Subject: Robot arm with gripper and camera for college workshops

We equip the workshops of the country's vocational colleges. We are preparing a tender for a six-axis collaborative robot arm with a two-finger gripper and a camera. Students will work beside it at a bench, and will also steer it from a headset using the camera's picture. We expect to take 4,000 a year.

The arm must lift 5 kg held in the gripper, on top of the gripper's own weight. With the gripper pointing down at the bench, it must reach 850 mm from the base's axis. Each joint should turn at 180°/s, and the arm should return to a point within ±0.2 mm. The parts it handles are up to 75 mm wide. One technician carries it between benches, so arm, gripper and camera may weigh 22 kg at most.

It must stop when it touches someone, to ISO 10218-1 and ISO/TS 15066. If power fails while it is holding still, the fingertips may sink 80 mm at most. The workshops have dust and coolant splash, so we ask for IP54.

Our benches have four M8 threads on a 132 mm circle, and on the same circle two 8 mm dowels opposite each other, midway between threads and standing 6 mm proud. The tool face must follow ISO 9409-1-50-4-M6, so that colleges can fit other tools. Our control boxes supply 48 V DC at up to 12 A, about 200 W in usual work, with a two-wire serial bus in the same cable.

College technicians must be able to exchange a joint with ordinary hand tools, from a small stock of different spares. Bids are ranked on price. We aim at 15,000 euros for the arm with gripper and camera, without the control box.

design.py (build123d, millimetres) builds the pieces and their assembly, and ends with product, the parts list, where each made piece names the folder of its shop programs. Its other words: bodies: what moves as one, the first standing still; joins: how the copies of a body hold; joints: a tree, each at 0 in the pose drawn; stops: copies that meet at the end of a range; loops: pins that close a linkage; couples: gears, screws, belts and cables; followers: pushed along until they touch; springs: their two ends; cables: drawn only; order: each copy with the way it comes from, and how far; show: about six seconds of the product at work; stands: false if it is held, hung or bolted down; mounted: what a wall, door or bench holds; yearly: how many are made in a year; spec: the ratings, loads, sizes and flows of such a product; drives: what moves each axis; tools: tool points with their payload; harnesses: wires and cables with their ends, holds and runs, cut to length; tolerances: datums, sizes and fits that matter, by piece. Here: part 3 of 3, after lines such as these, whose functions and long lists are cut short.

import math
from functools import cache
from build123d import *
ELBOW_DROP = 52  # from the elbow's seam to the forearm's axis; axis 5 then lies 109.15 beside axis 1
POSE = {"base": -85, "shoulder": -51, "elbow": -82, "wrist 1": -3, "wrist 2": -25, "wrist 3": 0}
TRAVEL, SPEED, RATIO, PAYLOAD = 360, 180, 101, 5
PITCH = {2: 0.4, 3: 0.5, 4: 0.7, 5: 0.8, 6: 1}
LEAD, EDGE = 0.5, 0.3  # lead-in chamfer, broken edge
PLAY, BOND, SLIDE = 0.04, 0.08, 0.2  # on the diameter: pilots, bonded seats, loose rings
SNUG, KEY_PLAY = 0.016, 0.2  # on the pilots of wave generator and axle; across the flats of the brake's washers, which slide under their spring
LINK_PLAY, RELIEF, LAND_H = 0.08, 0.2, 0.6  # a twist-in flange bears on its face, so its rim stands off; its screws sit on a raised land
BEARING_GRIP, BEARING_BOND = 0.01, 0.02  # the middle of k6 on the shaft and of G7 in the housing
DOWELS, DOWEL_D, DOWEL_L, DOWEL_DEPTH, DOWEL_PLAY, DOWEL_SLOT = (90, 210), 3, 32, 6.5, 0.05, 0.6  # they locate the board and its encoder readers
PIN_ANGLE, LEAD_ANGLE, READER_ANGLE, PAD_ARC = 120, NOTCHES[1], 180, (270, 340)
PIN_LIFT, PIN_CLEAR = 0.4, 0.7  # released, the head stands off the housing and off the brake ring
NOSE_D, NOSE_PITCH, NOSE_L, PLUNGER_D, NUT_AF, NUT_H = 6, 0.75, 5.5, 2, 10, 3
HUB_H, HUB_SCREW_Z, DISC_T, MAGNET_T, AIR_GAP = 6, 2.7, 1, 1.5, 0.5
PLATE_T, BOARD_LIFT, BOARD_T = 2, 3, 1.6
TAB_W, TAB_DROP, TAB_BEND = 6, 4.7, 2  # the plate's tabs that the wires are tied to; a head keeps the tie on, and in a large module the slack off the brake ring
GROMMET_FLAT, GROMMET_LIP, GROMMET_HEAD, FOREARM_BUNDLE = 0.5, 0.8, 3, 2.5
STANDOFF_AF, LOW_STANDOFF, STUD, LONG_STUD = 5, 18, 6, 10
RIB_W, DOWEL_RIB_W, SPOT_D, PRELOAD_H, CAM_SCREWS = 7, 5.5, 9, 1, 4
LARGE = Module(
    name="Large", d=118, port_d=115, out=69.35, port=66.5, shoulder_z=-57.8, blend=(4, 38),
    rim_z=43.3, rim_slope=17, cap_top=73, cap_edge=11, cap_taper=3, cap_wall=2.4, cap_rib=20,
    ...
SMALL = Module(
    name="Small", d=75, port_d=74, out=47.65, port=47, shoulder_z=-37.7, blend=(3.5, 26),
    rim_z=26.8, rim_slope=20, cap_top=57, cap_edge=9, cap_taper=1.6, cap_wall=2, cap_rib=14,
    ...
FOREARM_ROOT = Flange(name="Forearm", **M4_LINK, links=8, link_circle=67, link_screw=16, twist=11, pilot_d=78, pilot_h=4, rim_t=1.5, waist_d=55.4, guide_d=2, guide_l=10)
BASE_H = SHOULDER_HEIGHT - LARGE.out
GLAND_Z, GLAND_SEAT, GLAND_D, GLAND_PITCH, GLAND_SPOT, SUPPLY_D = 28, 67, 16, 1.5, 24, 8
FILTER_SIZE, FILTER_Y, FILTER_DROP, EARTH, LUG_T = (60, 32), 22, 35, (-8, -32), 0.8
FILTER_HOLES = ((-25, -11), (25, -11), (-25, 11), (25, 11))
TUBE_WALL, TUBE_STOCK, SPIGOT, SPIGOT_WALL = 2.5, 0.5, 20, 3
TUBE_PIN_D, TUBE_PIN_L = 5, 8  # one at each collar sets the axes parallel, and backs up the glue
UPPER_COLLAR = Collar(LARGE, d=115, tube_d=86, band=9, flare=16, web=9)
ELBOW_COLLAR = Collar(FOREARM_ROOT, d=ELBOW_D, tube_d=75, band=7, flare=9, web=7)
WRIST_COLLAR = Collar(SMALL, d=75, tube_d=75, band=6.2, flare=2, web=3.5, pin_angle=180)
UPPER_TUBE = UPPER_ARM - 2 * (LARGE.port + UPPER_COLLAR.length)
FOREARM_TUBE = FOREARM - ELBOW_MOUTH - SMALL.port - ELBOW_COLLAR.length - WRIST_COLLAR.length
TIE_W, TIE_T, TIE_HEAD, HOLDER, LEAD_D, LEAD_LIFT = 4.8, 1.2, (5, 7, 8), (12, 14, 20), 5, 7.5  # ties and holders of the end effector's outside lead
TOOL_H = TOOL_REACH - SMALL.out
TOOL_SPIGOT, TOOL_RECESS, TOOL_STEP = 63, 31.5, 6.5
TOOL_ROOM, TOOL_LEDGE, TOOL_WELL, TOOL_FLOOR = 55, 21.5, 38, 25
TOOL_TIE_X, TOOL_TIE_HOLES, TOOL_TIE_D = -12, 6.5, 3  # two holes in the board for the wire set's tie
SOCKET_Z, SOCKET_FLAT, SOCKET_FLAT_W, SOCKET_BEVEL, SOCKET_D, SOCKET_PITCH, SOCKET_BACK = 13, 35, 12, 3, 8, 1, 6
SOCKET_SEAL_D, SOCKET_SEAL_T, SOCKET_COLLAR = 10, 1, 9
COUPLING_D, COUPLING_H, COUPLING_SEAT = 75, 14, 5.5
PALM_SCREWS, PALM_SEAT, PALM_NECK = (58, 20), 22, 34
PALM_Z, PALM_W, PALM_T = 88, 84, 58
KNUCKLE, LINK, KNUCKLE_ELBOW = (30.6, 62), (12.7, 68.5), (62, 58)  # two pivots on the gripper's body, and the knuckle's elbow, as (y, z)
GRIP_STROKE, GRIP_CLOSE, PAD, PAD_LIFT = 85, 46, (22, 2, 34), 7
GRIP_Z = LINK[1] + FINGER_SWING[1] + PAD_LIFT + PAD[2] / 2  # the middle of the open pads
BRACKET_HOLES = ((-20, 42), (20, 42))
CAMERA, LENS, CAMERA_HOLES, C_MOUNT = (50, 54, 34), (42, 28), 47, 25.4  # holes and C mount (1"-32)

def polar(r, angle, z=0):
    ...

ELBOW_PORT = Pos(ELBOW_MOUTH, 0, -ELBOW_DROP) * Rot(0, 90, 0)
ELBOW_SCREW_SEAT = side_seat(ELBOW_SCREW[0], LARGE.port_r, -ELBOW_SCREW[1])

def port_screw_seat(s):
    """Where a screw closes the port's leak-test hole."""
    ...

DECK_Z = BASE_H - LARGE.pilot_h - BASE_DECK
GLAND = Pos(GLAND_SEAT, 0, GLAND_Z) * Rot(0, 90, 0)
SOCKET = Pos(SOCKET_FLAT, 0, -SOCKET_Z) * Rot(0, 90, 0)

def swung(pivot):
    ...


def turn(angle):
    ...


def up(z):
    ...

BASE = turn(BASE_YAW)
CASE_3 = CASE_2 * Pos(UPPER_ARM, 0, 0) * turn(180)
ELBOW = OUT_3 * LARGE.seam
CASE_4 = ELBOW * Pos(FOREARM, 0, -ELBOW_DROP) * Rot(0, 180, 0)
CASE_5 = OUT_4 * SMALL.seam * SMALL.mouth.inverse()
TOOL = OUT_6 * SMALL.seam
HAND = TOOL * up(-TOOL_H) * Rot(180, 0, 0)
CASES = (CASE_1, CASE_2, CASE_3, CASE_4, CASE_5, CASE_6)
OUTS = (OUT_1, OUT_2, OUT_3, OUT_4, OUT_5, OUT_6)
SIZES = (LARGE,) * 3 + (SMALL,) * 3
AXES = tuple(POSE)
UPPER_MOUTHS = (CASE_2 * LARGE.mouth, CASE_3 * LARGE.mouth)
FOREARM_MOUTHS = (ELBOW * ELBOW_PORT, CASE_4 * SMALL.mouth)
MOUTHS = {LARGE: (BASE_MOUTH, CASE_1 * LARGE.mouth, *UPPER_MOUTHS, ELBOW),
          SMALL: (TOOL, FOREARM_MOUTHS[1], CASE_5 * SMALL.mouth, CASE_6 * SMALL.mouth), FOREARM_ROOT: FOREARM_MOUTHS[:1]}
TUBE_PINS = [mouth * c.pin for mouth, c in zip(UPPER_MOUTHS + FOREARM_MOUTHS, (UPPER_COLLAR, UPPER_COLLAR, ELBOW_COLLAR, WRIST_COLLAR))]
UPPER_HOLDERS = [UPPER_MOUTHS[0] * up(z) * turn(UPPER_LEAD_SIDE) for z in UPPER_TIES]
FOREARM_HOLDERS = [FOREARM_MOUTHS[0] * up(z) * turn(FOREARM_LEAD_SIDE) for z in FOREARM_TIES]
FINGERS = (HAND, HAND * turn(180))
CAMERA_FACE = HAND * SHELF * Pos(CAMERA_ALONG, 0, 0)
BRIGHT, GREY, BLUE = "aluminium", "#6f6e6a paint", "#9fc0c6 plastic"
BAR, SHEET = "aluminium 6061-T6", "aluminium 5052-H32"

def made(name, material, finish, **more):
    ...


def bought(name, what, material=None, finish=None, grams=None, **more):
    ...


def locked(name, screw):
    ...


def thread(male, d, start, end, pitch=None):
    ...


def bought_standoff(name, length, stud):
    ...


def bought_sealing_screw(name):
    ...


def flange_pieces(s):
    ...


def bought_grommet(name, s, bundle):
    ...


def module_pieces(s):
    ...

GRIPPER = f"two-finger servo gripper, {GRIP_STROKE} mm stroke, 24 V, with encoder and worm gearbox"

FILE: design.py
PIECES = {
    **module_pieces(LARGE), **module_pieces(SMALL), **flange_pieces(FOREARM_ROOT),
    **made("Base", "aluminium A356", BRIGHT),
    **made("Base cover", SHEET, BRIGHT), **made("Base gasket", "foam", "black rubber"),
    **made("Filter board", "FR4", "green plastic"),
    **made("Upper collar", BAR, BRIGHT), **made("Elbow collar", BAR, BRIGHT), **made("Wrist collar", BAR, BRIGHT),
    **made("Upper band", "rubber NBR", "black rubber"), **made("Elbow band", "rubber NBR", "black rubber"), **made("Wrist band", "rubber NBR", "black rubber"),
    **made("Upper tube", "aluminium 6063-T6", BRIGHT), **made("Forearm tube", "aluminium 6063-T6", BRIGHT),
    **made("Elbow piece", "aluminium A356", GREY),
    **made("Tool flange", BAR, BRIGHT),
    **made("Tool board", "FR4", "green plastic"),
    **made("Camera bracket", SHEET, "white paint"),
    **bought_sealing_screw("Base cover screw"), **bought_sealing_screw("Cap screw"),
    **locked("Filter screw", "ISO7380 M3x6"), **locked("Tool board screw", "ISO7380 M3x6"), **locked("Camera screw", "ISO7380 M3x8"),
    **locked("Port screw", "ISO7380 M3x4"), **locked("Elbow screw", "ISO7380 M3x4"), **locked("Tube screw", "ISO7380 M3x5"),  # the lock seals their threads
    **locked("Grease screw", "ISO4026 M3x4"), **locked("Hub set screw", "ISO4026 M3x4"), **locked("Solenoid nut", f"ISO4035 M{NOSE_D}x{NOSE_PITCH}"),
    **locked("Earth screw", "ISO4762 M4x8"), **locked("Bracket screw", "ISO4762 M4x10"),
    **locked("Gripper screw", "ISO4762 M5x16"), **locked("Coupling screw", "ISO4762 M6x12"), **bought("Tool dowel", "ISO2338 6x12"),
    **bought("Cable gland", "GLAND M16"),
    **bought("Board dowel", f"ISO2338 {DOWEL_D}x{DOWEL_L}"),
    **bought("Tube pin", f"grooved pin DIN 1473 {TUBE_PIN_D} x {TUBE_PIN_L}", "stainless steel 303", "steel"),
    **bought_grommet("Elbow grommet", LARGE, FOREARM_BUNDLE),
    **bought_standoff("Filter standoff", FILTER_DROP, STUD),
    **bought("Board spacer", f"spacer sleeve 3.2 x 6 x {BOARD_LIFT}", "brass C360", "brass"),
    **bought("Motor encoder reader", "reflective optical encoder chip, A B index, QFN-24 4 x 4, for a gap of 1 to 3 mm, 3.3 V", "PC", "black plastic", 0.1),
    **bought("Tool connector", "M8 panel connector, 8 pins, 30 V 1.5 A, with leads", "brass C360", "nickel",
             threads=[thread(True, SOCKET_D, (0, 0, 0), (0, 0, -SOCKET_BACK), SOCKET_PITCH)]),
    **bought("Tool connector seal", f"flat sealing ring {SOCKET_D} x {SOCKET_SEAL_D} x {SOCKET_SEAL_T}", "rubber NBR", "black rubber"),
    **bought("Gripper coupling", "gripper coupling for ISO 9409-1-50-4-M6", BAR, "black paint", 140,
             threads=[thread(False, 5, p.position + (0, 0, COUPLING_H), p.position + (0, 0, COUPLING_H - 11)) for p in GridLocations(*PALM_SCREWS, 2, 2)]),
    **bought("Gripper body", GRIPPER, BAR, "black paint", 540, threads=[thread(False, 4, (PALM_T / 2, y, z), (PALM_T / 2 - 9, y, z)) for y, z in BRACKET_HOLES]),
    **bought("Gripper knuckle", GRIPPER, BAR, "black paint", 40), **bought("Gripper link", GRIPPER, BAR, BRIGHT, 35),
    **bought("Gripper finger", GRIPPER, BAR, "black paint", 30), **bought("Finger pad", GRIPPER, "silicone", "black rubber", 2),
    **bought("Camera", "USB camera, C mount, 5 V 1.5 W", BAR, "white paint", 110,
             threads=[thread(False, C_MOUNT, (0, 0, 0), (0, 0, -6), 0.79),
                      *[thread(False, 3, p.position, p.position - (0, 0, 7)) for p in GridLocations(0, CAMERA_HOLES, 1, 2)]]),
    **bought("Camera lens", "C-mount lens 4 mm", BAR, "black paint", 70, threads=[thread(True, C_MOUNT, (0, 0, 0), (0, 0, -4), 0.79)]),
    **bought("Upper cable holder", "tie-on cable holder for tube 86", "PA6", "black plastic"),
    **bought("Forearm cable holder", "tie-on cable holder for tube 75", "PA6", "black plastic"),
    **bought("Upper cable tie", "cable tie 4.8 x 360", "PA6", "#d8d6cf plastic", flexible=True),
    **bought("Forearm cable tie", "cable tie 4.8 x 300", "PA6", "#d8d6cf plastic", flexible=True),
}


# ================================================================ bodies and joints
def copies(name, count, first=0):
    return [f"{name}-{first + k + 1}" for k in range(count)]


def each(k, name, count=1):
    """The copies of a piece in module k, counted from 0 at the base."""
    if name in PIECES:
        return copies(name, count, k * count)
    return copies(f"{SIZES[k].name} {name}", count, k % 3 * count)


def one(k, name):
    return each(k, name)[0]


def several(k, *names):
    return [copy for name in names for copy in (each(k, *name) if isinstance(name, tuple) else each(k, name))]


def shaft_bearing(k, end):
    """Inner and outer ring of the front (0) or rear (1) bearing."""
    return [each(k, "bearing inner ring", 2)[end], each(k, "bearing outer ring", 2)[end]]


def mouth_screws(s, k):
    return copies(f"{s.name} link screw", s.links, k * s.links)


def mouth_parts(s, k):
    return [*mouth_screws(s, k), f"{s.name} guide pin-{k + 1}"]


GROMMETS = [*copies("Large grommet", 2), "Elbow grommet-1", *copies("Small grommet", 3)]


def case_parts(k):
    return [*several(k, "housing", "cap", "cap gasket", "flat ring", "cover ring", "output seal", "crossed roller outer ring", "flexspline",
                     ("gear screw", SIZES[k].bolts), "motor stator", "brake solenoid", "Solenoid nut", "pin spring", ("plate standoff", 3), "carrier plate", "thermal pad",
                     ("Board spacer", 3), "drive board", "Motor encoder reader", "output encoder reader", ("cap standoff", 3), ("Cap screw", 3), "Port screw",
                     "seal carrier", "motor seal", ("Board dowel", 2)),
            GROMMETS[k], shaft_bearing(k, 1)[1], *mouth_parts(SIZES[k], k % 3 + 1)]


def out_parts(k):
    return [*several(k, "output flange", "hollow axle", ("flange screw", SIZES[k].out_bolts), "circular spline", "crossed roller inner ring", "preload washer",
                     "output encoder ring", "Grease screw", "front seal", "axle nut", "axle bush"), shaft_bearing(k, 0)[1]]


def rotor_parts(k):
    return several(k, "motor shaft", "motor rotor", "wave generator", ("generator screw", CAM_SCREWS), ("bearing inner ring", 2), ("circlip", 2),
                   ("brake washer", 2), "brake spacer", "brake spring", "encoder hub", "Hub set screw", "motor encoder disc")


def at(frame, *point):
    return [round(v, 3) for v in (frame * Pos(*point)).position]


def way(frame, x=0, y=0, z=0):
    return [round(v, 6) for v in ((frame * Pos(x, y, z)).position - frame.position).normalized()]


LINKS = {
    "base": ["Base-1", *out_parts(0)],
    "shoulder link": [*case_parts(0), *out_parts(1)],
    "upper arm": [*case_parts(1), *case_parts(2), "Upper tube-1",
                  *[c for name in ("Upper collar", "Tube pin", "Upper band", "Upper cable holder", "Upper cable tie") for c in copies(name, 2)]],
    "forearm": [*out_parts(2), "Elbow piece-1", *mouth_parts(LARGE, 4), *mouth_parts(FOREARM_ROOT, 0), *copies("Tube pin", 2, 2), "Elbow collar-1", "Elbow band-1", "Forearm tube-1",
                "Elbow screw-1", "Tube screw-1", "Wrist collar-1", "Wrist band-1", *copies("Forearm cable holder", 2), *copies("Forearm cable tie", 2), *case_parts(3)],
    "wrist link 1": [*out_parts(3), *case_parts(4)],
    "wrist link 2": [*out_parts(4), *case_parts(5)],
    "tool": [*out_parts(5), "Tool flange-1", *mouth_parts(SMALL, 0), "Tool board-1", *copies("Tool board screw", 3), "Tool connector-1", "Tool connector seal-1",
             "Tool dowel-1", "Gripper coupling-1", *copies("Coupling screw", 4), "Gripper body-1", *copies("Gripper screw", 4), "Camera bracket-1",
             *copies("Bracket screw", 2), "Camera-1", "Camera lens-1", *copies("Camera screw", 2)],
}
CARRIERS = [list(LINKS)[k + (k < 2)] for k in range(6)]  # the link that each housing belongs to: the first two turn about their own outputs
BODIES, JOINTS, DRIVES, COUPLES, JOINS, STOPS, SPRINGS, FOLLOWERS, LOOPS = dict(LINKS), [], [], [], [], [], [], [], []
for k, (axis, s, case, carrier) in enumerate(zip(AXES, SIZES, CASES, CARRIERS)):
    inner, outer = list(LINKS)[k:k + 2]
    along, pin = way(case, z=1 if k < 3 else -1), polar(s.pin_r, PIN_ANGLE, s.guide_z)
    BODIES |= {f"{axis} rotor": rotor_parts(k), f"{axis} brake ring": several(k, "brake ring", ("brake lining", 2)), f"{axis} brake pin": each(k, "brake pin"),
               f"{axis} plunger": each(k, "solenoid plunger")}
    JOINTS += [
        # the controller's range; the folded arm meets itself at about 160 degrees of the elbow
        {"name": axis, "type": "hinge", "on": inner, "moves": outer, "at": at(case, 0, 0, (s.ring_z + s.seat_z) / 2), "axis": along,
         "range": [-TRAVEL - POSE[axis], TRAVEL - POSE[axis]]},
        {"name": f"{axis} rotor", "type": "hinge", "on": carrier, "moves": f"{axis} rotor", "at": at(case, 0, 0, s.wall_z), "axis": along},
        # the ring slips only when the pin catches it at speed: at 215 N m in a large joint and 34 in a small one, against 117 and 15 N m of weight.
        # Each brake is tried with a torque gauge before its encoder goes on, and its spacer picked by thickness to come within 10% of that.
        {"name": f"{axis} brake slip", "type": "hinge", "on": f"{axis} rotor", "moves": f"{axis} brake ring", "at": at(case, 0, 0, s.star_z), "axis": along,
         "holds_by": [each(k, "brake washer", 2)[1], each(k, "brake lining", 2)[1]]},
        # drawn under power; without it the plunger gives way, and the pin's spring lifts the head between the lobes
        {"name": f"{axis} brake", "type": "slide", "on": carrier, "moves": f"{axis} brake pin", "at": at(case, pin), "axis": way(case, z=1), "range": [-PIN_LIFT, s.stroke]},
        {"name": f"{axis} solenoid", "type": "slide", "on": carrier, "moves": f"{axis} plunger", "at": at(case, pin.X, pin.Y, s.plate_z), "axis": way(case, z=1),
         "range": [0, s.stroke]}]
    FOLLOWERS += [{"joint": f"{axis} brake", "between": several(k, "brake pin", "solenoid plunger"), "toward": 1}]
    DRIVES += [{"joint": axis, "by": several(k, "motor stator", "motor rotor"), "rated": s.rated, "peak": s.peak, "speed": SPEED, "brake": True}]
    COUPLES += [{"follows": f"{axis} rotor", "drive": axis, "ratio": -RATIO if k < 2 else RATIO, "unit": True,
                 "between": several(k, "wave generator", "flexspline" if k < 2 else "circular spline")}]
    STOPS += [{"joint": f"{axis} brake", "at": -PIN_LIFT, "between": several(k, "brake pin", "housing")},
              {"joint": f"{axis} solenoid", "at": 0, "between": several(k, "solenoid plunger", "brake solenoid")},
              {"joint": f"{axis} brake", "at": s.stroke, "between": several(k, "brake pin", "brake solenoid")}]
    SPRINGS += [{"copy": one(k, "pin spring"), "from": [carrier, at(case, pin - (0, 0, s.pin_bore))], "to": [f"{axis} brake pin", at(case, pin - (0, 0, s.pin_guide))]}]
    # the flat ring, like the tubes' bands, is stretched on, and the thermal pad sticks by its own tack
    JOINS += [[*several(k, a, b), how] for a, b, how in (
        ("motor stator", "housing", "glue"), ("motor rotor", "motor shaft", "glue"), ("output seal", "housing", "press"), ("flat ring", "housing", "press"),
        ("motor seal", "seal carrier", "press"), ("front seal", "output flange", "press"), ("axle bush", "hollow axle", "press"),
        ("motor encoder disc", "encoder hub", "glue"), ("output encoder ring", "hollow axle", "glue"),
        ("Motor encoder reader", "drive board", "solder"), ("output encoder reader", "drive board", "solder"), ("thermal pad", "carrier plate", "glue"))]
    # the rear bearing takes the gear's thrust: its inner ring is pressed in place with retaining compound
    JOINS += [[shaft_bearing(k, end)[0], one(k, "motor shaft"), "press"] for end in (0, 1)] + [[shaft_bearing(k, 1)[1], one(k, "housing"), "glue"]]
    JOINS += [[pin, one(k, "housing"), "press"] for pin in (f"{s.name} guide pin-{k % 3 + 2}", *each(k, "Board dowel", 2))]
    JOINS += [[lining, one(k, "brake ring"), "glue"] for lining in each(k, "brake lining", 2)] + [[GROMMETS[k], one(k, "drive board"), "press"]]
JOINS += [["Large guide pin-1", "Base-1", "press"], ["Large guide pin-5", "Elbow piece-1", "press"], ["Forearm guide pin-1", "Elbow piece-1", "press"],
          ["Small guide pin-1", "Tool flange-1", "press"],
          *[[held, f"{place} collar-{n}", "press"] for k, (place, n) in enumerate((("Upper", 1), ("Upper", 2), ("Elbow", 1), ("Wrist", 1)), 1)
            for held in (f"{place} band-{n}", f"Tube pin-{k}")],
          ["Upper collar-1", "Upper tube-1", "glue"], ["Upper collar-2", "Upper tube-1", "glue"],
          ["Elbow collar-1", "Forearm tube-1", "glue"], ["Wrist collar-1", "Forearm tube-1", "glue"],
          *[[f"{arm} cable tie-{k}", other, "tie"] for arm in ("Upper", "Forearm") for k in (1, 2) for other in (f"{arm} tube-1", f"{arm} cable holder-{k}")]]

# each finger stays parallel on a knuckle and a link
for n, (name, side) in enumerate(zip(("grip", "second knuckle"), FINGERS), 1):
    across = way(side, x=1)
    BODIES |= {f"knuckle {n}": [f"Gripper knuckle-{n}"], f"link {n}": [f"Gripper link-{n}"], f"finger {n}": [f"Gripper finger-{n}", f"Finger pad-{n}"]}
    JOINTS += [{"name": name, "type": "hinge", "on": "tool", "moves": f"knuckle {n}", "at": at(side, 0, *KNUCKLE), "axis": across, "range": [0, GRIP_CLOSE]},
               {"name": f"link {n}", "type": "hinge", "on": "tool", "moves": f"link {n}", "at": at(side, 0, *LINK), "axis": across},
               {"name": f"finger {n}", "type": "hinge", "on": f"knuckle {n}", "moves": f"finger {n}", "at": at(side, 0, *swung(KNUCKLE)), "axis": across}]
    LOOPS += [{"between": [f"finger {n}", f"link {n}"], "at": at(side, 0, *swung(LINK)), "axis": across}]
DRIVES += [{"joint": "grip", "by": ["Gripper body-1", "Gripper knuckle-1"], "rated": 10, "peak": 20, "speed": 80, "brake": True}]
COUPLES += [{"follows": "second knuckle", "drive": "grip", "ratio": 1, "between": ["Gripper knuckle-2", "Gripper knuckle-1"], "unit": True}]


# ================================================================ order of assembly
def put(what, frame=None, travel=40, **direction):
    step = {"put": [what] if isinstance(what, str) else what}
    return step | {"from": way(frame, **direction), "travel": travel} if frame else step


def twist_in(group, mouth, s, flange_moves, band, aside={}):
    """The keyholes pass over the loose screws, and the flange is twisted up to its guide pin. Then the screws are tightened crosswise
    through the open spanner gap, and only then is the rubber ring stretched over it."""
    twist = {"at": at(mouth, 0, 0, 0), "axis": way(mouth, z=1), "angle": -s.twist if flange_moves else s.twist}
    k = min(range(len(MOUTHS[s])), key=lambda n: (MOUTHS[s][n].position - mouth.position).length)
    # until they are tightened, the screws stand two turns high, and their washers clear the land
    loose = dict.fromkeys(mouth_screws(s, k), [round(2 * PITCH[s.m] * v, 3) for v in way(mouth, z=1)])
    return [put(f"@{group}", mouth, 30, z=1 if flange_moves else -1) | {"turn": twist, "aside": loose | aside}, {"put": [band], "in_place": "opened"}]


def twist_output(group, k, flange_moves):
    """At a module's output the cover ring waits on the neck until the screws are tight."""
    s = SIZES[k]
    back = [round(v * (s.shoulder_z - s.cover_z), 3) for v in way(CASES[k], z=1)]
    return twist_in(group, OUTS[k] * s.seam, s, flange_moves, one(k, "flat ring"), aside={one(k, "cover ring"): back})


def preset(s, k):
    """The guide pin goes in, and the link screws to two turns short of home."""
    return put(mouth_parts(s, k), MOUTHS[s][k], 20, z=1)


def close_grommet(k):
    """It is closed round the wire set once that is threaded through the axle."""
    return put(GROMMETS[k], CASES[k], 60, z=1)


def module_steps(k):
    s, case, axis = SIZES[k], CASES[k], AXES[k]
    from_output = lambda what: put(what, case, 150, z=-1)
    from_cap = lambda what: put(what, case, 150, z=1)
    clips, washers, linings = (each(k, name, 2) for name in ("circlip", "brake washer", "brake lining"))
    aside = lambda name, first, *steps: {"group": f"{axis} {name}", "steps": [put(one(k, first)), *steps]}
    return {"group": f"{axis} module", "steps": [
        put(one(k, "housing")), from_cap(each(k, "Board dowel", 2)), from_output(shaft_bearing(k, 1)), from_output(one(k, "motor stator")),
        aside("shaft", "motor shaft", from_cap(one(k, "motor rotor"))), from_output(f"@{axis} shaft"),
        aside("seal", "seal carrier", from_cap(one(k, "motor seal"))), from_output(f"@{axis} seal"),
        from_output(several(k, "flexspline", "crossed roller outer ring", "crossed roller inner ring", "circular spline", "wave generator")),
        from_output(each(k, "gear screw", s.bolts)), from_output(each(k, "generator screw", CAM_SCREWS)), from_output(shaft_bearing(k, 0)),
        from_output(one(k, "output seal")), from_output(one(k, "cover ring")),
        aside("output", "output flange", from_cap(one(k, "front seal")), from_cap(one(k, "preload washer"))),
        from_output(f"@{axis} output"), from_output(each(k, "flange screw", s.out_bolts)), from_output(one(k, "Grease screw")),
        aside("lined ring", "brake ring", from_output(linings[0]), from_cap(linings[1])),
        *map(from_cap, (clips[0], washers[0], f"@{axis} lined ring", washers[1], one(k, "brake spring"), one(k, "brake spacer"), clips[1], one(k, "encoder hub"))),
        put(one(k, "Hub set screw"), case, 60, x=-1), from_cap(one(k, "motor encoder disc")),
        aside("axle", "hollow axle", from_cap(one(k, "output encoder ring"))), from_cap(f"@{axis} axle"), from_output(one(k, "axle nut")), from_output(one(k, "axle bush")),
        *map(from_cap, (each(k, "plate standoff", 3), one(k, "pin spring"), one(k, "brake pin"))),
        aside("plate", "carrier plate", from_cap(several(k, "brake solenoid", "solenoid plunger")), from_output(one(k, "Solenoid nut"))),
        *map(from_cap, (f"@{axis} plate", one(k, "thermal pad"), each(k, "Board spacer", 3))),  # the spacers are picked by length to set the magnet ring's gap
        aside("board", "drive board", from_output(several(k, "Motor encoder reader", "output encoder reader"))),
        from_cap(f"@{axis} board"), from_cap(each(k, "cap standoff", 3)),
        put(one(k, "Port screw"), case * port_screw_seat(s), 10, z=1), preset(s, k % 3 + 1)]}


def tube_steps(group, tube_copy, mouths, collars, first_pin, *more):
    return {"group": group, "steps": [put(tube_copy), *[put(c, mouth, z=-1) for c, mouth in zip(collars, mouths)],
                                      *[put(f"Tube pin-{n + 1}", TUBE_PINS[n], 15, z=1) for n in (first_pin, first_pin + 1)], *more]}


ORDER = [
    put("Base-1"), put("Cable gland-1", BASE, x=1), put(copies("Filter standoff", 4), BASE, 100, z=-1), put("Filter board-1", BASE, 70, z=-1),
    put([*copies("Filter screw", 4), "Earth screw-1"], BASE, 100, z=-1), preset(LARGE, 0),
    module_steps(0), *twist_output("base module", 0, True), close_grommet(0),
    module_steps(1), *twist_output("shoulder module", 1, True), close_grommet(1),
    tube_steps("upper tube", "Upper tube-1", UPPER_MOUTHS, copies("Upper collar", 2), 0), *twist_in("upper tube", UPPER_MOUTHS[0], LARGE, True, "Upper band-1"),
    module_steps(2), *twist_in("elbow module", UPPER_MOUTHS[1], LARGE, False, "Upper band-2"),
    {"group": "elbow piece", "steps": [put("Elbow piece-1"), put("Elbow screw-1", ELBOW * ELBOW_SCREW_SEAT, 20, z=1), preset(LARGE, 4), preset(FOREARM_ROOT, 0)]},
    *twist_output("elbow piece", 2, False),
    tube_steps("forearm tube", "Forearm tube-1", FOREARM_MOUTHS, ["Elbow collar-1", "Wrist collar-1"], 2, put("Tube screw-1", FOREARM_MOUTHS[1], 10, x=1)),
    *twist_in("forearm tube", FOREARM_MOUTHS[0], FOREARM_ROOT, True, "Elbow band-1"),
    module_steps(3), *twist_in("wrist 1 module", FOREARM_MOUTHS[1], SMALL, False, "Wrist band-1"), close_grommet(2),
    module_steps(4), *twist_output("wrist 2 module", 3, False), close_grommet(3),
    module_steps(5), *twist_output("wrist 3 module", 4, False), close_grommet(4),
    {"group": "tool flange", "steps": [put("Tool flange-1"), put("Tool board-1", TOOL, z=1), put(copies("Tool board screw", 3), TOOL, z=1),
                                       put("Tool connector seal-1", TOOL, x=1), put("Tool connector-1", TOOL, x=1), preset(SMALL, 0)]},
    *twist_output("tool flange", 5, False), close_grommet(5),
    *[put(each(k, *name), case, 60, z=1) for k, case in enumerate(CASES) for name in (("cap gasket",), ("cap",), ("Cap screw", 3))],
    put("Base gasket-1", BASE, 20, z=-1), put("Base cover-1", BASE, 20, z=-1), put(copies("Base cover screw", 4), BASE, 20, z=-1),
    put("Tool dowel-1", HAND, z=1), put("Gripper coupling-1", HAND, z=1), put(copies("Coupling screw", 4), HAND, z=1),
    put(["Gripper body-1", *[c for name in ("Gripper knuckle", "Gripper link", "Gripper finger", "Finger pad") for c in copies(name, 2)]], HAND, z=1),
    put(copies("Gripper screw", 4), HAND, 100, z=1),
    put("Camera bracket-1", HAND, x=1), put(copies("Bracket screw", 2), HAND, x=1),
    put("Camera-1", CAMERA_FACE, z=-1), put(copies("Camera screw", 2), CAMERA_FACE, z=1), put("Camera lens-1", CAMERA_FACE, z=1),
    *[step for arm, places in (("Upper", UPPER_HOLDERS), ("Forearm", FOREARM_HOLDERS)) for n, place in enumerate(places, 1)
      for step in (put(f"{arm} cable holder-{n}", place, 20, x=1), {"put": [f"{arm} cable tie-{n}"], "in_place": "tied"})],
]


# ================================================================ wiring
# Rails: 48 V, 12 A (4.2 A usual) from the control box, by the base cable and the filter board to all six drive boards in a chain; the controller plans moves within it.
# Both fuses are time-lag, sit in holders and carry three quarters of their rating at most. 16 A on the filter board guards the AWG16 sets and XT30 plugs up to the elbow;
# 5 A on the elbow's board guards the thinner sets and Nano-Fit plugs beyond (J8), where three wrists at rated torque and speed, their brakes and the tool take 3.5 A.
# Step-down converters on each drive board make 12 V, 1 A (gate drivers, brake), 5 V, 0.1 A (magnetic reader) and 3.3 V, 2 A (first controller, optical reader).
# The tool board makes 24 V, 0.6 A for the gripper's lead.
# In each module the motor hangs on three half bridges (J5), its thermistor on J7 and the brake solenoid on a low-side switch (J6); both readers are soldered under the board.
# Shoulder and wrist then work between rated and peak torque, so the thermistors limit how long: a joint slows at 100 C, and stops on its brake at 120 C.
# Commands run on one twisted RS-485 pair beside the supply. The camera takes 5 V from its own USB lead, which is strapped to the tubes.
# A solenoid pulls in on the full 12 V (0.7 A) and is then held by pulses at 0.3 A.
# The stop button is the control box's: it slows the arm and cuts the 48 V, so that the bridges open and the brake pins spring in.
# In each joint a second controller, on a 3.3 V of its own, watches the first and the sum of the three phase currents. Each has a switch in the 12 V of gate drivers and brake.
RAIL_AMPS, RAIL_FUSE, WRIST_AMPS, WRIST_FUSE = 12, 16, 3.5, 5
MOTOR_BUNDLE = {LARGE: 4.3, SMALL: 2.6}
PORT_TAILS, AXLE_TAILS = {LARGE: (60, 44), SMALL: (39, 32)}, {LARGE: (52, 27), SMALL: (30, 24)}  # to the supply's plug and to the bus's
PORT_BOW = ((46, -7, 55), (38, -10, 55), (34.5, -3, 49))  # from a large module's notch round into its angled plug
MOTOR_LEADS, BRAKE_LEADS = {LARGE: (32, 48, 28), SMALL: (24, 39, 26)}, {LARGE: 18, SMALL: 15}  # to the tab, and on to the motor's plug and the thermistor's


def tab_tie(k, angle, bundle):
    s, frame = SIZES[k], CASES[k] * turn(angle)
    return {"tie": one(k, "carrier plate"), "at": at(frame, s.notch_r + bundle / 2, 0, s.plate_z - (TAB_BEND + TAB_DROP) / 2), "along": way(frame, z=1), "after": f"@{AXES[k]} plate"}


def fork(tag, board, refs, hold, tails, points, bow=(), **more):
    """One end of a wire set: it parts at a hold into the supply's and the bus's plug."""
    ends = {f"{tag} {what}": {"board": board, "ref": ref, "keyed": "by the length of its tail", **more} for what, ref in zip(("supply", "bus"), refs)}
    return {"start": tag, "ends": ends, "holds": {tag: hold}, "points": points, "pins": [f"{end}.{pin}" for end in ends for pin in (1, 2)],
            "runs": [[tag, tails[0], *bow, f"{tag} supply"], {"via": [tag, tails[1], f"{tag} bus"], "cover": "twisted"}]}


def port_side(k, *slack, bundle=None):
    s = SIZES[k]
    points = [at(CASES[k], *p) for p in (*slack, (s.port - 6, 0, 0))]
    return fork(f"port {k + 1}", one(k, "drive board"), ("J1", "J3"), tab_tie(k, 0, bundle or s.bundle), PORT_TAILS[s], points,
                [at(CASES[k], *p) for p in PORT_BOW if s is LARGE])


def axle_side(k, supply="J2", **more):
    """The grommet in the board takes the joint's twist, so that none of it reaches the plugs."""
    s, case = SIZES[k], CASES[k]
    grip = {"by": GROMMETS[k], "at": at(case, 0, 0, s.board_z + BOARD_T), "along": way(case, z=1), "after": GROMMETS[k]}
    return fork(f"axle {k + 1}", one(k, "drive board"), (supply, "J4"), grip, AXLE_TAILS[s],
                [at(case, 0, 0, s.hub_z), at(case, 0, 0, s.face_z)], fitted_in_place=s is SMALL, **more)


def wire_set(name, after, a, b, length, gauge, amps, between=(), rail="+48V", **lay):
    """Fine-stranded torsion wires in PTFE. Across a joint they lie loose, with no lay to tighten, and their slack shares the turn with the stretch in the axle."""
    wires = (("GND", f"{gauge} PTFE flex black", amps), (rail, f"{gauge} PTFE flex red", amps),
             ("BUS_A", "AWG26 PTFE flex white", 0.06), ("BUS_B", "AWG26 PTFE flex black", 0.06))
    return {"name": f"{name} wire set", "after": after, "ends": a["ends"] | b["ends"], "holds": a["holds"] | b["holds"],
            "runs": [{"via": [a["start"], length, *a["points"], *between, *b["points"][::-1], b["start"]], **lay}, *a["runs"], *b["runs"]],
            "wires": [[net, start, end, wire, load] for (net, wire, load), start, end in zip(wires, a["pins"], b["pins"])]}


def motor_leads(k):
    s, frame = SIZES[k], CASES[k] * turn(LEAD_ANGLE)
    gauge, r, (to_tab, to_plug, to_sensor) = "AWG16" if s is LARGE else "AWG22", s.stator_d / 2, MOTOR_LEADS[s]
    plug = lambda ref: {"board": one(k, "drive board"), "ref": ref, "fitted_in_place": True, "after": f"@{AXES[k]} board"}
    notch = at(frame, s.notch_r + MOTOR_BUNDLE[s] / 2, 0, s.board_z + 6)
    return {"name": f"{AXES[k]} motor leads", "after": f"@{AXES[k]} plate",
            "ends": {"motor": {"on": one(k, "motor stator"), "by": "lead", "at": at(frame, r - 3.5, 0, s.wall_z - 1),
                               "out": way(frame, x=1, z=1), "row": way(frame, y=1), "pitch": 1.2},
                     "plug": plug("J5"), "sensor": plug("J7")},
            "holds": {"tab": tab_tie(k, LEAD_ANGLE, MOTOR_BUNDLE[s])},
            "runs": [{"via": ["motor", to_tab, *[at(frame, s.notch_r + 3, 0, s.star_z + z) for z in (-3, 2)], "tab"], "dressed": True},
                     ["tab", to_plug, notch, "plug"], ["tab", to_sensor, notch, "sensor"]],
            "wires": [*[[phase, f"motor.{n}", f"plug.{n}", f"{gauge} PTFE {colour}", s.motor_amps] for n, (phase, colour) in enumerate(zip("UVW", ("red", "white", "black")), 1)],
                      *[[net, f"motor.{n + 3}", f"sensor.{n}", "AWG30 PTFE blue", 0.001] for n, net in enumerate(("HEAT", "GND"), 1)]]}


def brake_leads(k):
    s = SIZES[k]
    frame = CASES[k] * Pos(polar(s.pin_r, PIN_ANGLE, s.plate_z + PLATE_T + s.solenoid[1] - 2))
    return {"name": f"{AXES[k]} brake leads", "after": f"@{AXES[k]} board",
            "ends": {"coil": {"on": one(k, "brake solenoid"), "by": "lead", "at": at(frame, s.solenoid[0] / 2, 0, 0),
                              "out": way(frame, x=1, z=1), "row": way(frame, y=1), "pitch": 1.2},
                     "plug": {"board": one(k, "drive board"), "ref": "J6"}},
            "runs": [["coil", BRAKE_LEADS[s], "plug"]],
            "wires": [["SAFE_12V", "coil.1", "plug.1", "AWG28 PTFE red", 0.3], ["COIL", "coil.2", "plug.2", "AWG28 PTFE black", 0.3]]}


FILTER_Z = DECK_Z - FILTER_DROP
FILTER_TIE = {"tie": "Filter standoff-2", "at": at(BASE, FILTER_HOLES[1][0], FILTER_Y + FILTER_HOLES[1][1] - 5.6, FILTER_Z + 8), "along": way(BASE, z=1)}
FILTER_SIDE = fork("filter", "Filter board-1", ("J2", "J4"), FILTER_TIE, (62, 47),
                   [at(BASE, x, y, DECK_Z - drop) for x, y, drop in ((26, -10, 13), (22, -33, 25), (2, -36, 45), (-4, -14, 45), (0, -1, 18))])  # a loop that takes up the twist
SHOULDER_LOOP = ((49, -6, 12), (42, -26, 10), (32, -38, 8), (29, -41, -2), (33, -37, -12), (44, -20, -12), (48, -7, -4))  # slack beside the motor's barrel
WRIST_BOW = ((33, 3, 13), (31, 7, 3))
TOOL_TIE = {"tie": "Tool board-1", "at": at(TOOL, TOOL_TIE_X, 0, BOARD_T + SMALL.bundle / 2 - TOOL_LEDGE), "along": way(TOOL, y=1)}
TOOL_SIDE = {"start": "tie", "ends": {"tool": {"board": "Tool board-1", "ref": "J1"}}, "holds": {"tie": TOOL_TIE}, "runs": [{"via": ["tool", 34, "tie"], "cover": "twisted"}],
             "points": [at(TOOL, *p) for p in ((-12, 10, -16), (-5, 14, -14), (2, 10, -13), (1, 3, -14))], "pins": [f"tool.{n}" for n in range(1, 5)]}
TOOL_PINS = (("AI2", "white"), ("AI3", "brown"), ("DI1", "green"), ("DI0", "yellow"), ("TOOL_24V", "grey"), ("DO1", "pink"), ("DO0", "blue"), ("GND", "red"))
SUPPLY_CORES = (("LINE", "supply.2", "AWG16", "red", RAIL_AMPS), ("GND", "supply.1", "AWG16", "black", RAIL_AMPS), ("PE", "earth.1", "AWG16", "green-yellow", 0),
                ("BUS_A", "bus.1", "0.25 mm2", "white", 0.06), ("BUS_B", "bus.2", "0.25 mm2", "grey", 0.06))
HARNESSES = [
    {"name": "base cable", "after": "Earth screw-1",  # the first stretch of its 6 m to the control box
     "ends": {"box": {"by": "open", "at": at(BASE, 125, -160, SUPPLY_D / 2), "out": way(BASE, x=0.3, y=1)},
              "strip": {"by": "strip", "at": at(BASE * GLAND, 0, 0, -22), "along": way(BASE, x=-1)},
              "supply": {"board": "Filter board-1", "ref": "J1", "fitted_in_place": True}, "bus": {"board": "Filter board-1", "ref": "J3", "fitted_in_place": True},
              "earth": {"on": "Earth screw-1", "by": "ring M4", "at": at(BASE, *EARTH, DECK_Z), "out": way(BASE, x=-1, y=0.4),
                        "row": way(BASE, z=-1), "fitted_in_place": True}},
     "holds": {"gland": {"by": "Cable gland-1", "at": at(BASE * GLAND, 0, 0, 8), "along": way(BASE, x=1)}},
     "runs": [["box", 215, "gland", 30, "strip"], ["strip", 75, "supply"], ["strip", 80, "bus"], ["strip", 140, at(BASE, -20, -15, GLAND_Z + 5), "earth"]],
     # a hybrid cable: three cores of AWG16 and a twisted pair of 0.25 mm2 under one screen, which is earthed in the control box
     "cables": [{"kind": "5x1.3 screened twisted-pair cable", "d": SUPPLY_D, "from": "box", "to": "strip",
                 "cores": [[net, str(n), str(n), f"{colour} {size}", amps] for n, (net, _, size, colour, amps) in enumerate(SUPPLY_CORES, 1)]}],
     "wires": [[net, f"strip.{n}", end, f"{size} {colour}", amps] for n, (net, end, size, colour, amps) in enumerate(SUPPLY_CORES, 1)]},
    wire_set("base", "@base module", FILTER_SIDE, axle_side(0), 305, "AWG16", RAIL_AMPS),
    wire_set("shoulder", "@shoulder module", port_side(0, *SHOULDER_LOOP), axle_side(1), 266, "AWG16", RAIL_AMPS),
    wire_set("upper arm", "@elbow module", port_side(1), port_side(2), 400, "AWG16", 8, cover="twisted"),
    wire_set("forearm", "@wrist 1 module", axle_side(2, "J8"), port_side(3, bundle=FOREARM_BUNDLE), 545, "AWG22", WRIST_AMPS,
             [at(ELBOW, 16, 0, 16 - ELBOW_DROP), at(FOREARM_MOUTHS[0], 0, 0, 0)], "WRIST>+48V"),
    wire_set("wrist 1", "@wrist 2 module", axle_side(3), port_side(4, *WRIST_BOW), 126, "AWG24", 2.5),
    wire_set("wrist 2", "@wrist 3 module", axle_side(4), port_side(5, *WRIST_BOW), 126, "AWG24", 1.5),
    wire_set("wrist 3", "Tool connector-1", axle_side(5, after="@tool flange"), TOOL_SIDE, 132, "AWG24", 0.4),
    *[leads(k) for k in range(6) for leads in (motor_leads, brake_leads)],
    {"name": "tool connector leads", "after": "Tool connector-1",
     "ends": {"socket": {"on": "Tool connector-1", "by": "lead", "at": at(TOOL * SOCKET, 0, 0, -SOCKET_BACK), "out": way(TOOL, x=-1),
                         "pins": {str(n): at(TOOL * SOCKET, polar(1.8 * (n < 8), n * 360 / 7, -SOCKET_BACK)) for n in range(1, 9)}},
              "plug": {"board": "Tool board-1", "ref": "J2", "fitted_in_place": True}},
     "runs": [["socket", 20, "plug"]],
     "wires": [[net, f"socket.{n}", f"plug.{n}", f"AWG28 PTFE {colour}", 0.6 if n > 4 else 0.01] for n, (net, colour) in enumerate(TOOL_PINS, 1)]},
    {"name": "gripper lead", "after": "Gripper screw-4",
     "ends": {"plug": {"on": "Tool connector-1", "by": "M8 8", "at": at(TOOL * SOCKET, 0, 0, 8.5), "out": way(HAND, x=1), "exit": way(HAND, z=1)},
              "gripper": {"on": "Gripper body-1", "by": "mould", "at": at(HAND, COUPLING_D / 2, 0, PALM_SEAT - 3), "out": way(HAND, x=1, z=-0.6)}},
     "runs": [["plug", 46, "gripper"]],
     "cables": [{"kind": "4x0.14 cable", "d": 3.9, "from": "plug", "to": "gripper",
                 "cores": [[TOOL_PINS[pin - 1][0], str(pin), str(n), TOOL_PINS[pin - 1][1], amps]
                           for n, (pin, amps) in enumerate(((5, 0.6), (8, 0.6), (7, 0.01), (4, 0.01)), 1)]}]},
]


def through_holders(body, places, d):
    return [[body, at(place, d / 2 + LEAD_LIFT, 0, end * HOLDER[2] / 2), way(place, z=-1)] for place in reversed(places) for end in (1, -1)]


CABLES = [{"d": LEAD_D, "finish": "black rubber", "through": [
    ["tool", at(CAMERA_FACE, 0, -CAMERA[1] / 2, -CAMERA[2] / 2), way(HAND, y=-1)], ["tool", at(HAND, 46, -52, 5), way(HAND, -1.5, 0, -2)],
    ["wrist link 1", at(CASE_5, -20, 64, -86), way(CASE_5, 1, 0.5, 0.3)],
    ["forearm", at(CASE_4, -62, -62, 0), way(CASE_4, 0.1, 0.6, 1)], ["forearm", at(CASE_4, -22, -14, 64), way(CASE_4, 1, 0.9, 0.2)],
    ["forearm", at(CASE_4, 28, 28, 58), way(CASE_4, 1, 0.6, -0.6)],
    *through_holders("forearm", FOREARM_HOLDERS, WRIST_COLLAR.tube_d),
    ["upper arm", at(CASE_3, -32, -8, -148), way(CASE_3, 0.8, -1, 0.1)], ["upper arm", at(CASE_3, 34, -60, -85), way(CASE_3, 0.4, -0.1, 1)],
    ["upper arm", at(CASE_3, 77, -58, -25), way(CASE_3, 1, 0.3, 0.5)],
    *through_holders("upper arm", UPPER_HOLDERS, UPPER_COLLAR.tube_d),
    ["base", [-95, -60, 125], [-0.4, 0.6, -0.6]], ["base", [-130, 130, LEAD_D / 2], [0, 1, 0]]]}]


# ================================================================ close sizes
def recess_fit(s, mouth=Location()):
    return {"at": at(mouth, 0, s.pilot_d / 2, -(s.pilot_h + EDGE) / 2), "size": "H8"}


def pilot_fit(s, seam=Location()):
    return {"at": at(seam, 0, (s.pilot_d - LINK_PLAY) / 2, -s.pilot_h / 2), "size": "h8"}


def fit(d, z, size, **more):
    return {"at": [0, d / 2, z], "size": size, **more}


def module_tolerances(s):
    gear_bore, register = fit(s.gear_d, s.seat_z - 5, "H7"), fit(s.spline_d, s.gear_z + 1, "H7")
    seat = lambda d, z, size, position=0.03: fit(d, z, size, position=position, ra=0.8)
    track = lambda d, z: fit(d, z, "js8", position=0.05, ra=0.4)  # where a lip seal runs
    journals = [seat(s.shaft_d + BEARING_GRIP, z, "js6", 0.01) for z in (s.gear_z - 2, s.wall_z + 2)]
    axle_seat = fit(s.axle_m - SNUG, s.pocket_z - 1, "js6")
    return {
        f"{s.name} housing": {"general": "ISO 2768-mK", "datums": [[s.stator_d / 2 + 3, 0, s.seat_z], gear_bore["at"]],
                              "features": [gear_bore, seat(s.bearing_d + BEARING_BOND, s.wall_z + 2, "JS7"), fit(s.stator_d + BOND, s.stack_z + 2, "JS8", position=0.05),
                                           recess_fit(s, s.mouth), *[{"at": list(polar(s.post_r, a, s.post_z - 2)), "size": "JS7", "position": 0.05} for a in DOWELS]]},
        f"{s.name} output flange": {"general": "ISO 2768-fH", "datums": [[0, s.bearing_d / 2 + 2, s.gear_z], register["at"]],
                                    "features": [register, seat(s.bearing_d, s.gear_z - 2, "H7"), seat(s.axle_m, s.pocket_z - 1, "H7"), pilot_fit(s, s.seam),
                                                 fit(s.front_seal[0], s.pocket_z + 1, "H8")]},
        f"{s.name} hollow axle": {"general": "ISO 2768-fH", "features": [axle_seat, fit(s.axle_m - BOND, s.magnet_z + 0.5, "js8")]},
        f"{s.name} motor shaft": {"general": "ISO 2768-fH", "datums": [list(polar(s.cam_circle / 2, 45, s.cam_z)), journals[0]["at"]],
                                  "features": [*journals, seat(s.cam_bore - SNUG, s.gear_z + 2, "js5", 0.01), seat(s.rotor_bore - BOND, s.stack_z + 2, "js7"),
                                               seat(s.shaft_d - PLAY, s.hub_z + 2, "js7"), track(s.collar_d, s.collar_z - 3), track(s.shaft_d - PLAY, s.foot_z + 1.5),
                                               fit(s.shaft_bore, s.stack_z, "H11", position=0.1)]},
        f"{s.name} encoder hub": {"general": "ISO 2768-fH", "features": [fit(s.shaft_d, HUB_H / 2, "H7"), fit(s.shaft_d + 5 - BOND, HUB_H + EDGE, "js8")]}}


def collar_tolerances(c):
    return {"general": "ISO 2768-fH", "features": [pilot_fit(c.joint), fit(c.tube_d - 2 * TUBE_WALL - BOND, c.length + 2, "h8")]}


def tube_tolerances(d, length):
    return {"general": "ISO 2768-mK", "features": [fit(d - 2 * TUBE_WALL, z, "H8") for z in (2, length - 2)]}


TOLERANCES = module_tolerances(LARGE) | module_tolerances(SMALL) | {
    "Upper collar": collar_tolerances(UPPER_COLLAR), "Elbow collar": collar_tolerances(ELBOW_COLLAR), "Wrist collar": collar_tolerances(WRIST_COLLAR),
    "Upper tube": tube_tolerances(UPPER_COLLAR.tube_d, UPPER_TUBE), "Forearm tube": tube_tolerances(WRIST_COLLAR.tube_d, FOREARM_TUBE),
    "Base": {"general": "ISO 2768-mK", "features": [recess_fit(LARGE, up(BASE_H))]},
    "Elbow piece": {"general": "ISO 2768-mK", "features": [recess_fit(LARGE), recess_fit(FOREARM_ROOT, ELBOW_PORT)]},
    "Tool flange": {"general": "ISO 2768-fH", "features": [recess_fit(SMALL), fit(TOOL_RECESS, 2 - TOOL_H, "H7"), fit(TOOL_SPIGOT, 1 - TOOL_H, "h8")]}}


product = {
    "name": "Six-axis collaborative robot arm, 5 kg, with gripper and camera",
    "yearly": 4000,
    "pieces": PIECES, "bodies": BODIES, "joins": JOINS, "joints": JOINTS, "stops": STOPS, "loops": LOOPS, "couples": COUPLES, "springs": SPRINGS,
    "followers": FOLLOWERS, "drives": DRIVES, "harnesses": HARNESSES, "cables": CABLES, "order": ORDER,
    "tolerances": TOLERANCES,
    "tools": [{"on": "Tool flange-1", "at": at(HAND, 0, 0, GRIP_Z), "payload_kg": PAYLOAD}],
    "show": [
        {"move": {"base": -20, "shoulder": -55, "elbow": -18, "wrist 1": 29, "wrist 2": 115, "wrist 3": 45}, "seconds": 1.5},
        {"move": {"grip": GRIP_CLOSE}, "seconds": 0.6},
        {"move": {"base": -60, "shoulder": -35, "elbow": -8, "wrist 1": -1}, "seconds": 0.9},
        {"move": {"base": -110, "shoulder": -55, "elbow": -18, "wrist 1": 29, "wrist 3": -45}, "seconds": 1},
        {"move": {"grip": 0}, "seconds": 0.6},
        {"move": dict.fromkeys(AXES, 0), "seconds": 1.5}],
    "stands": False, "mounted": ["Base-1"],
    # the arm weighs 18.4 kg; gripper, camera and bracket add 1.15 kg
    "spec": {"grams": 18400 + 1150, "volts": 48, "watts": 200, "ip": 54, "mates": [["Base-1", "PCD 132"], ["Tool flange-1", "PCD 50"]]},
}
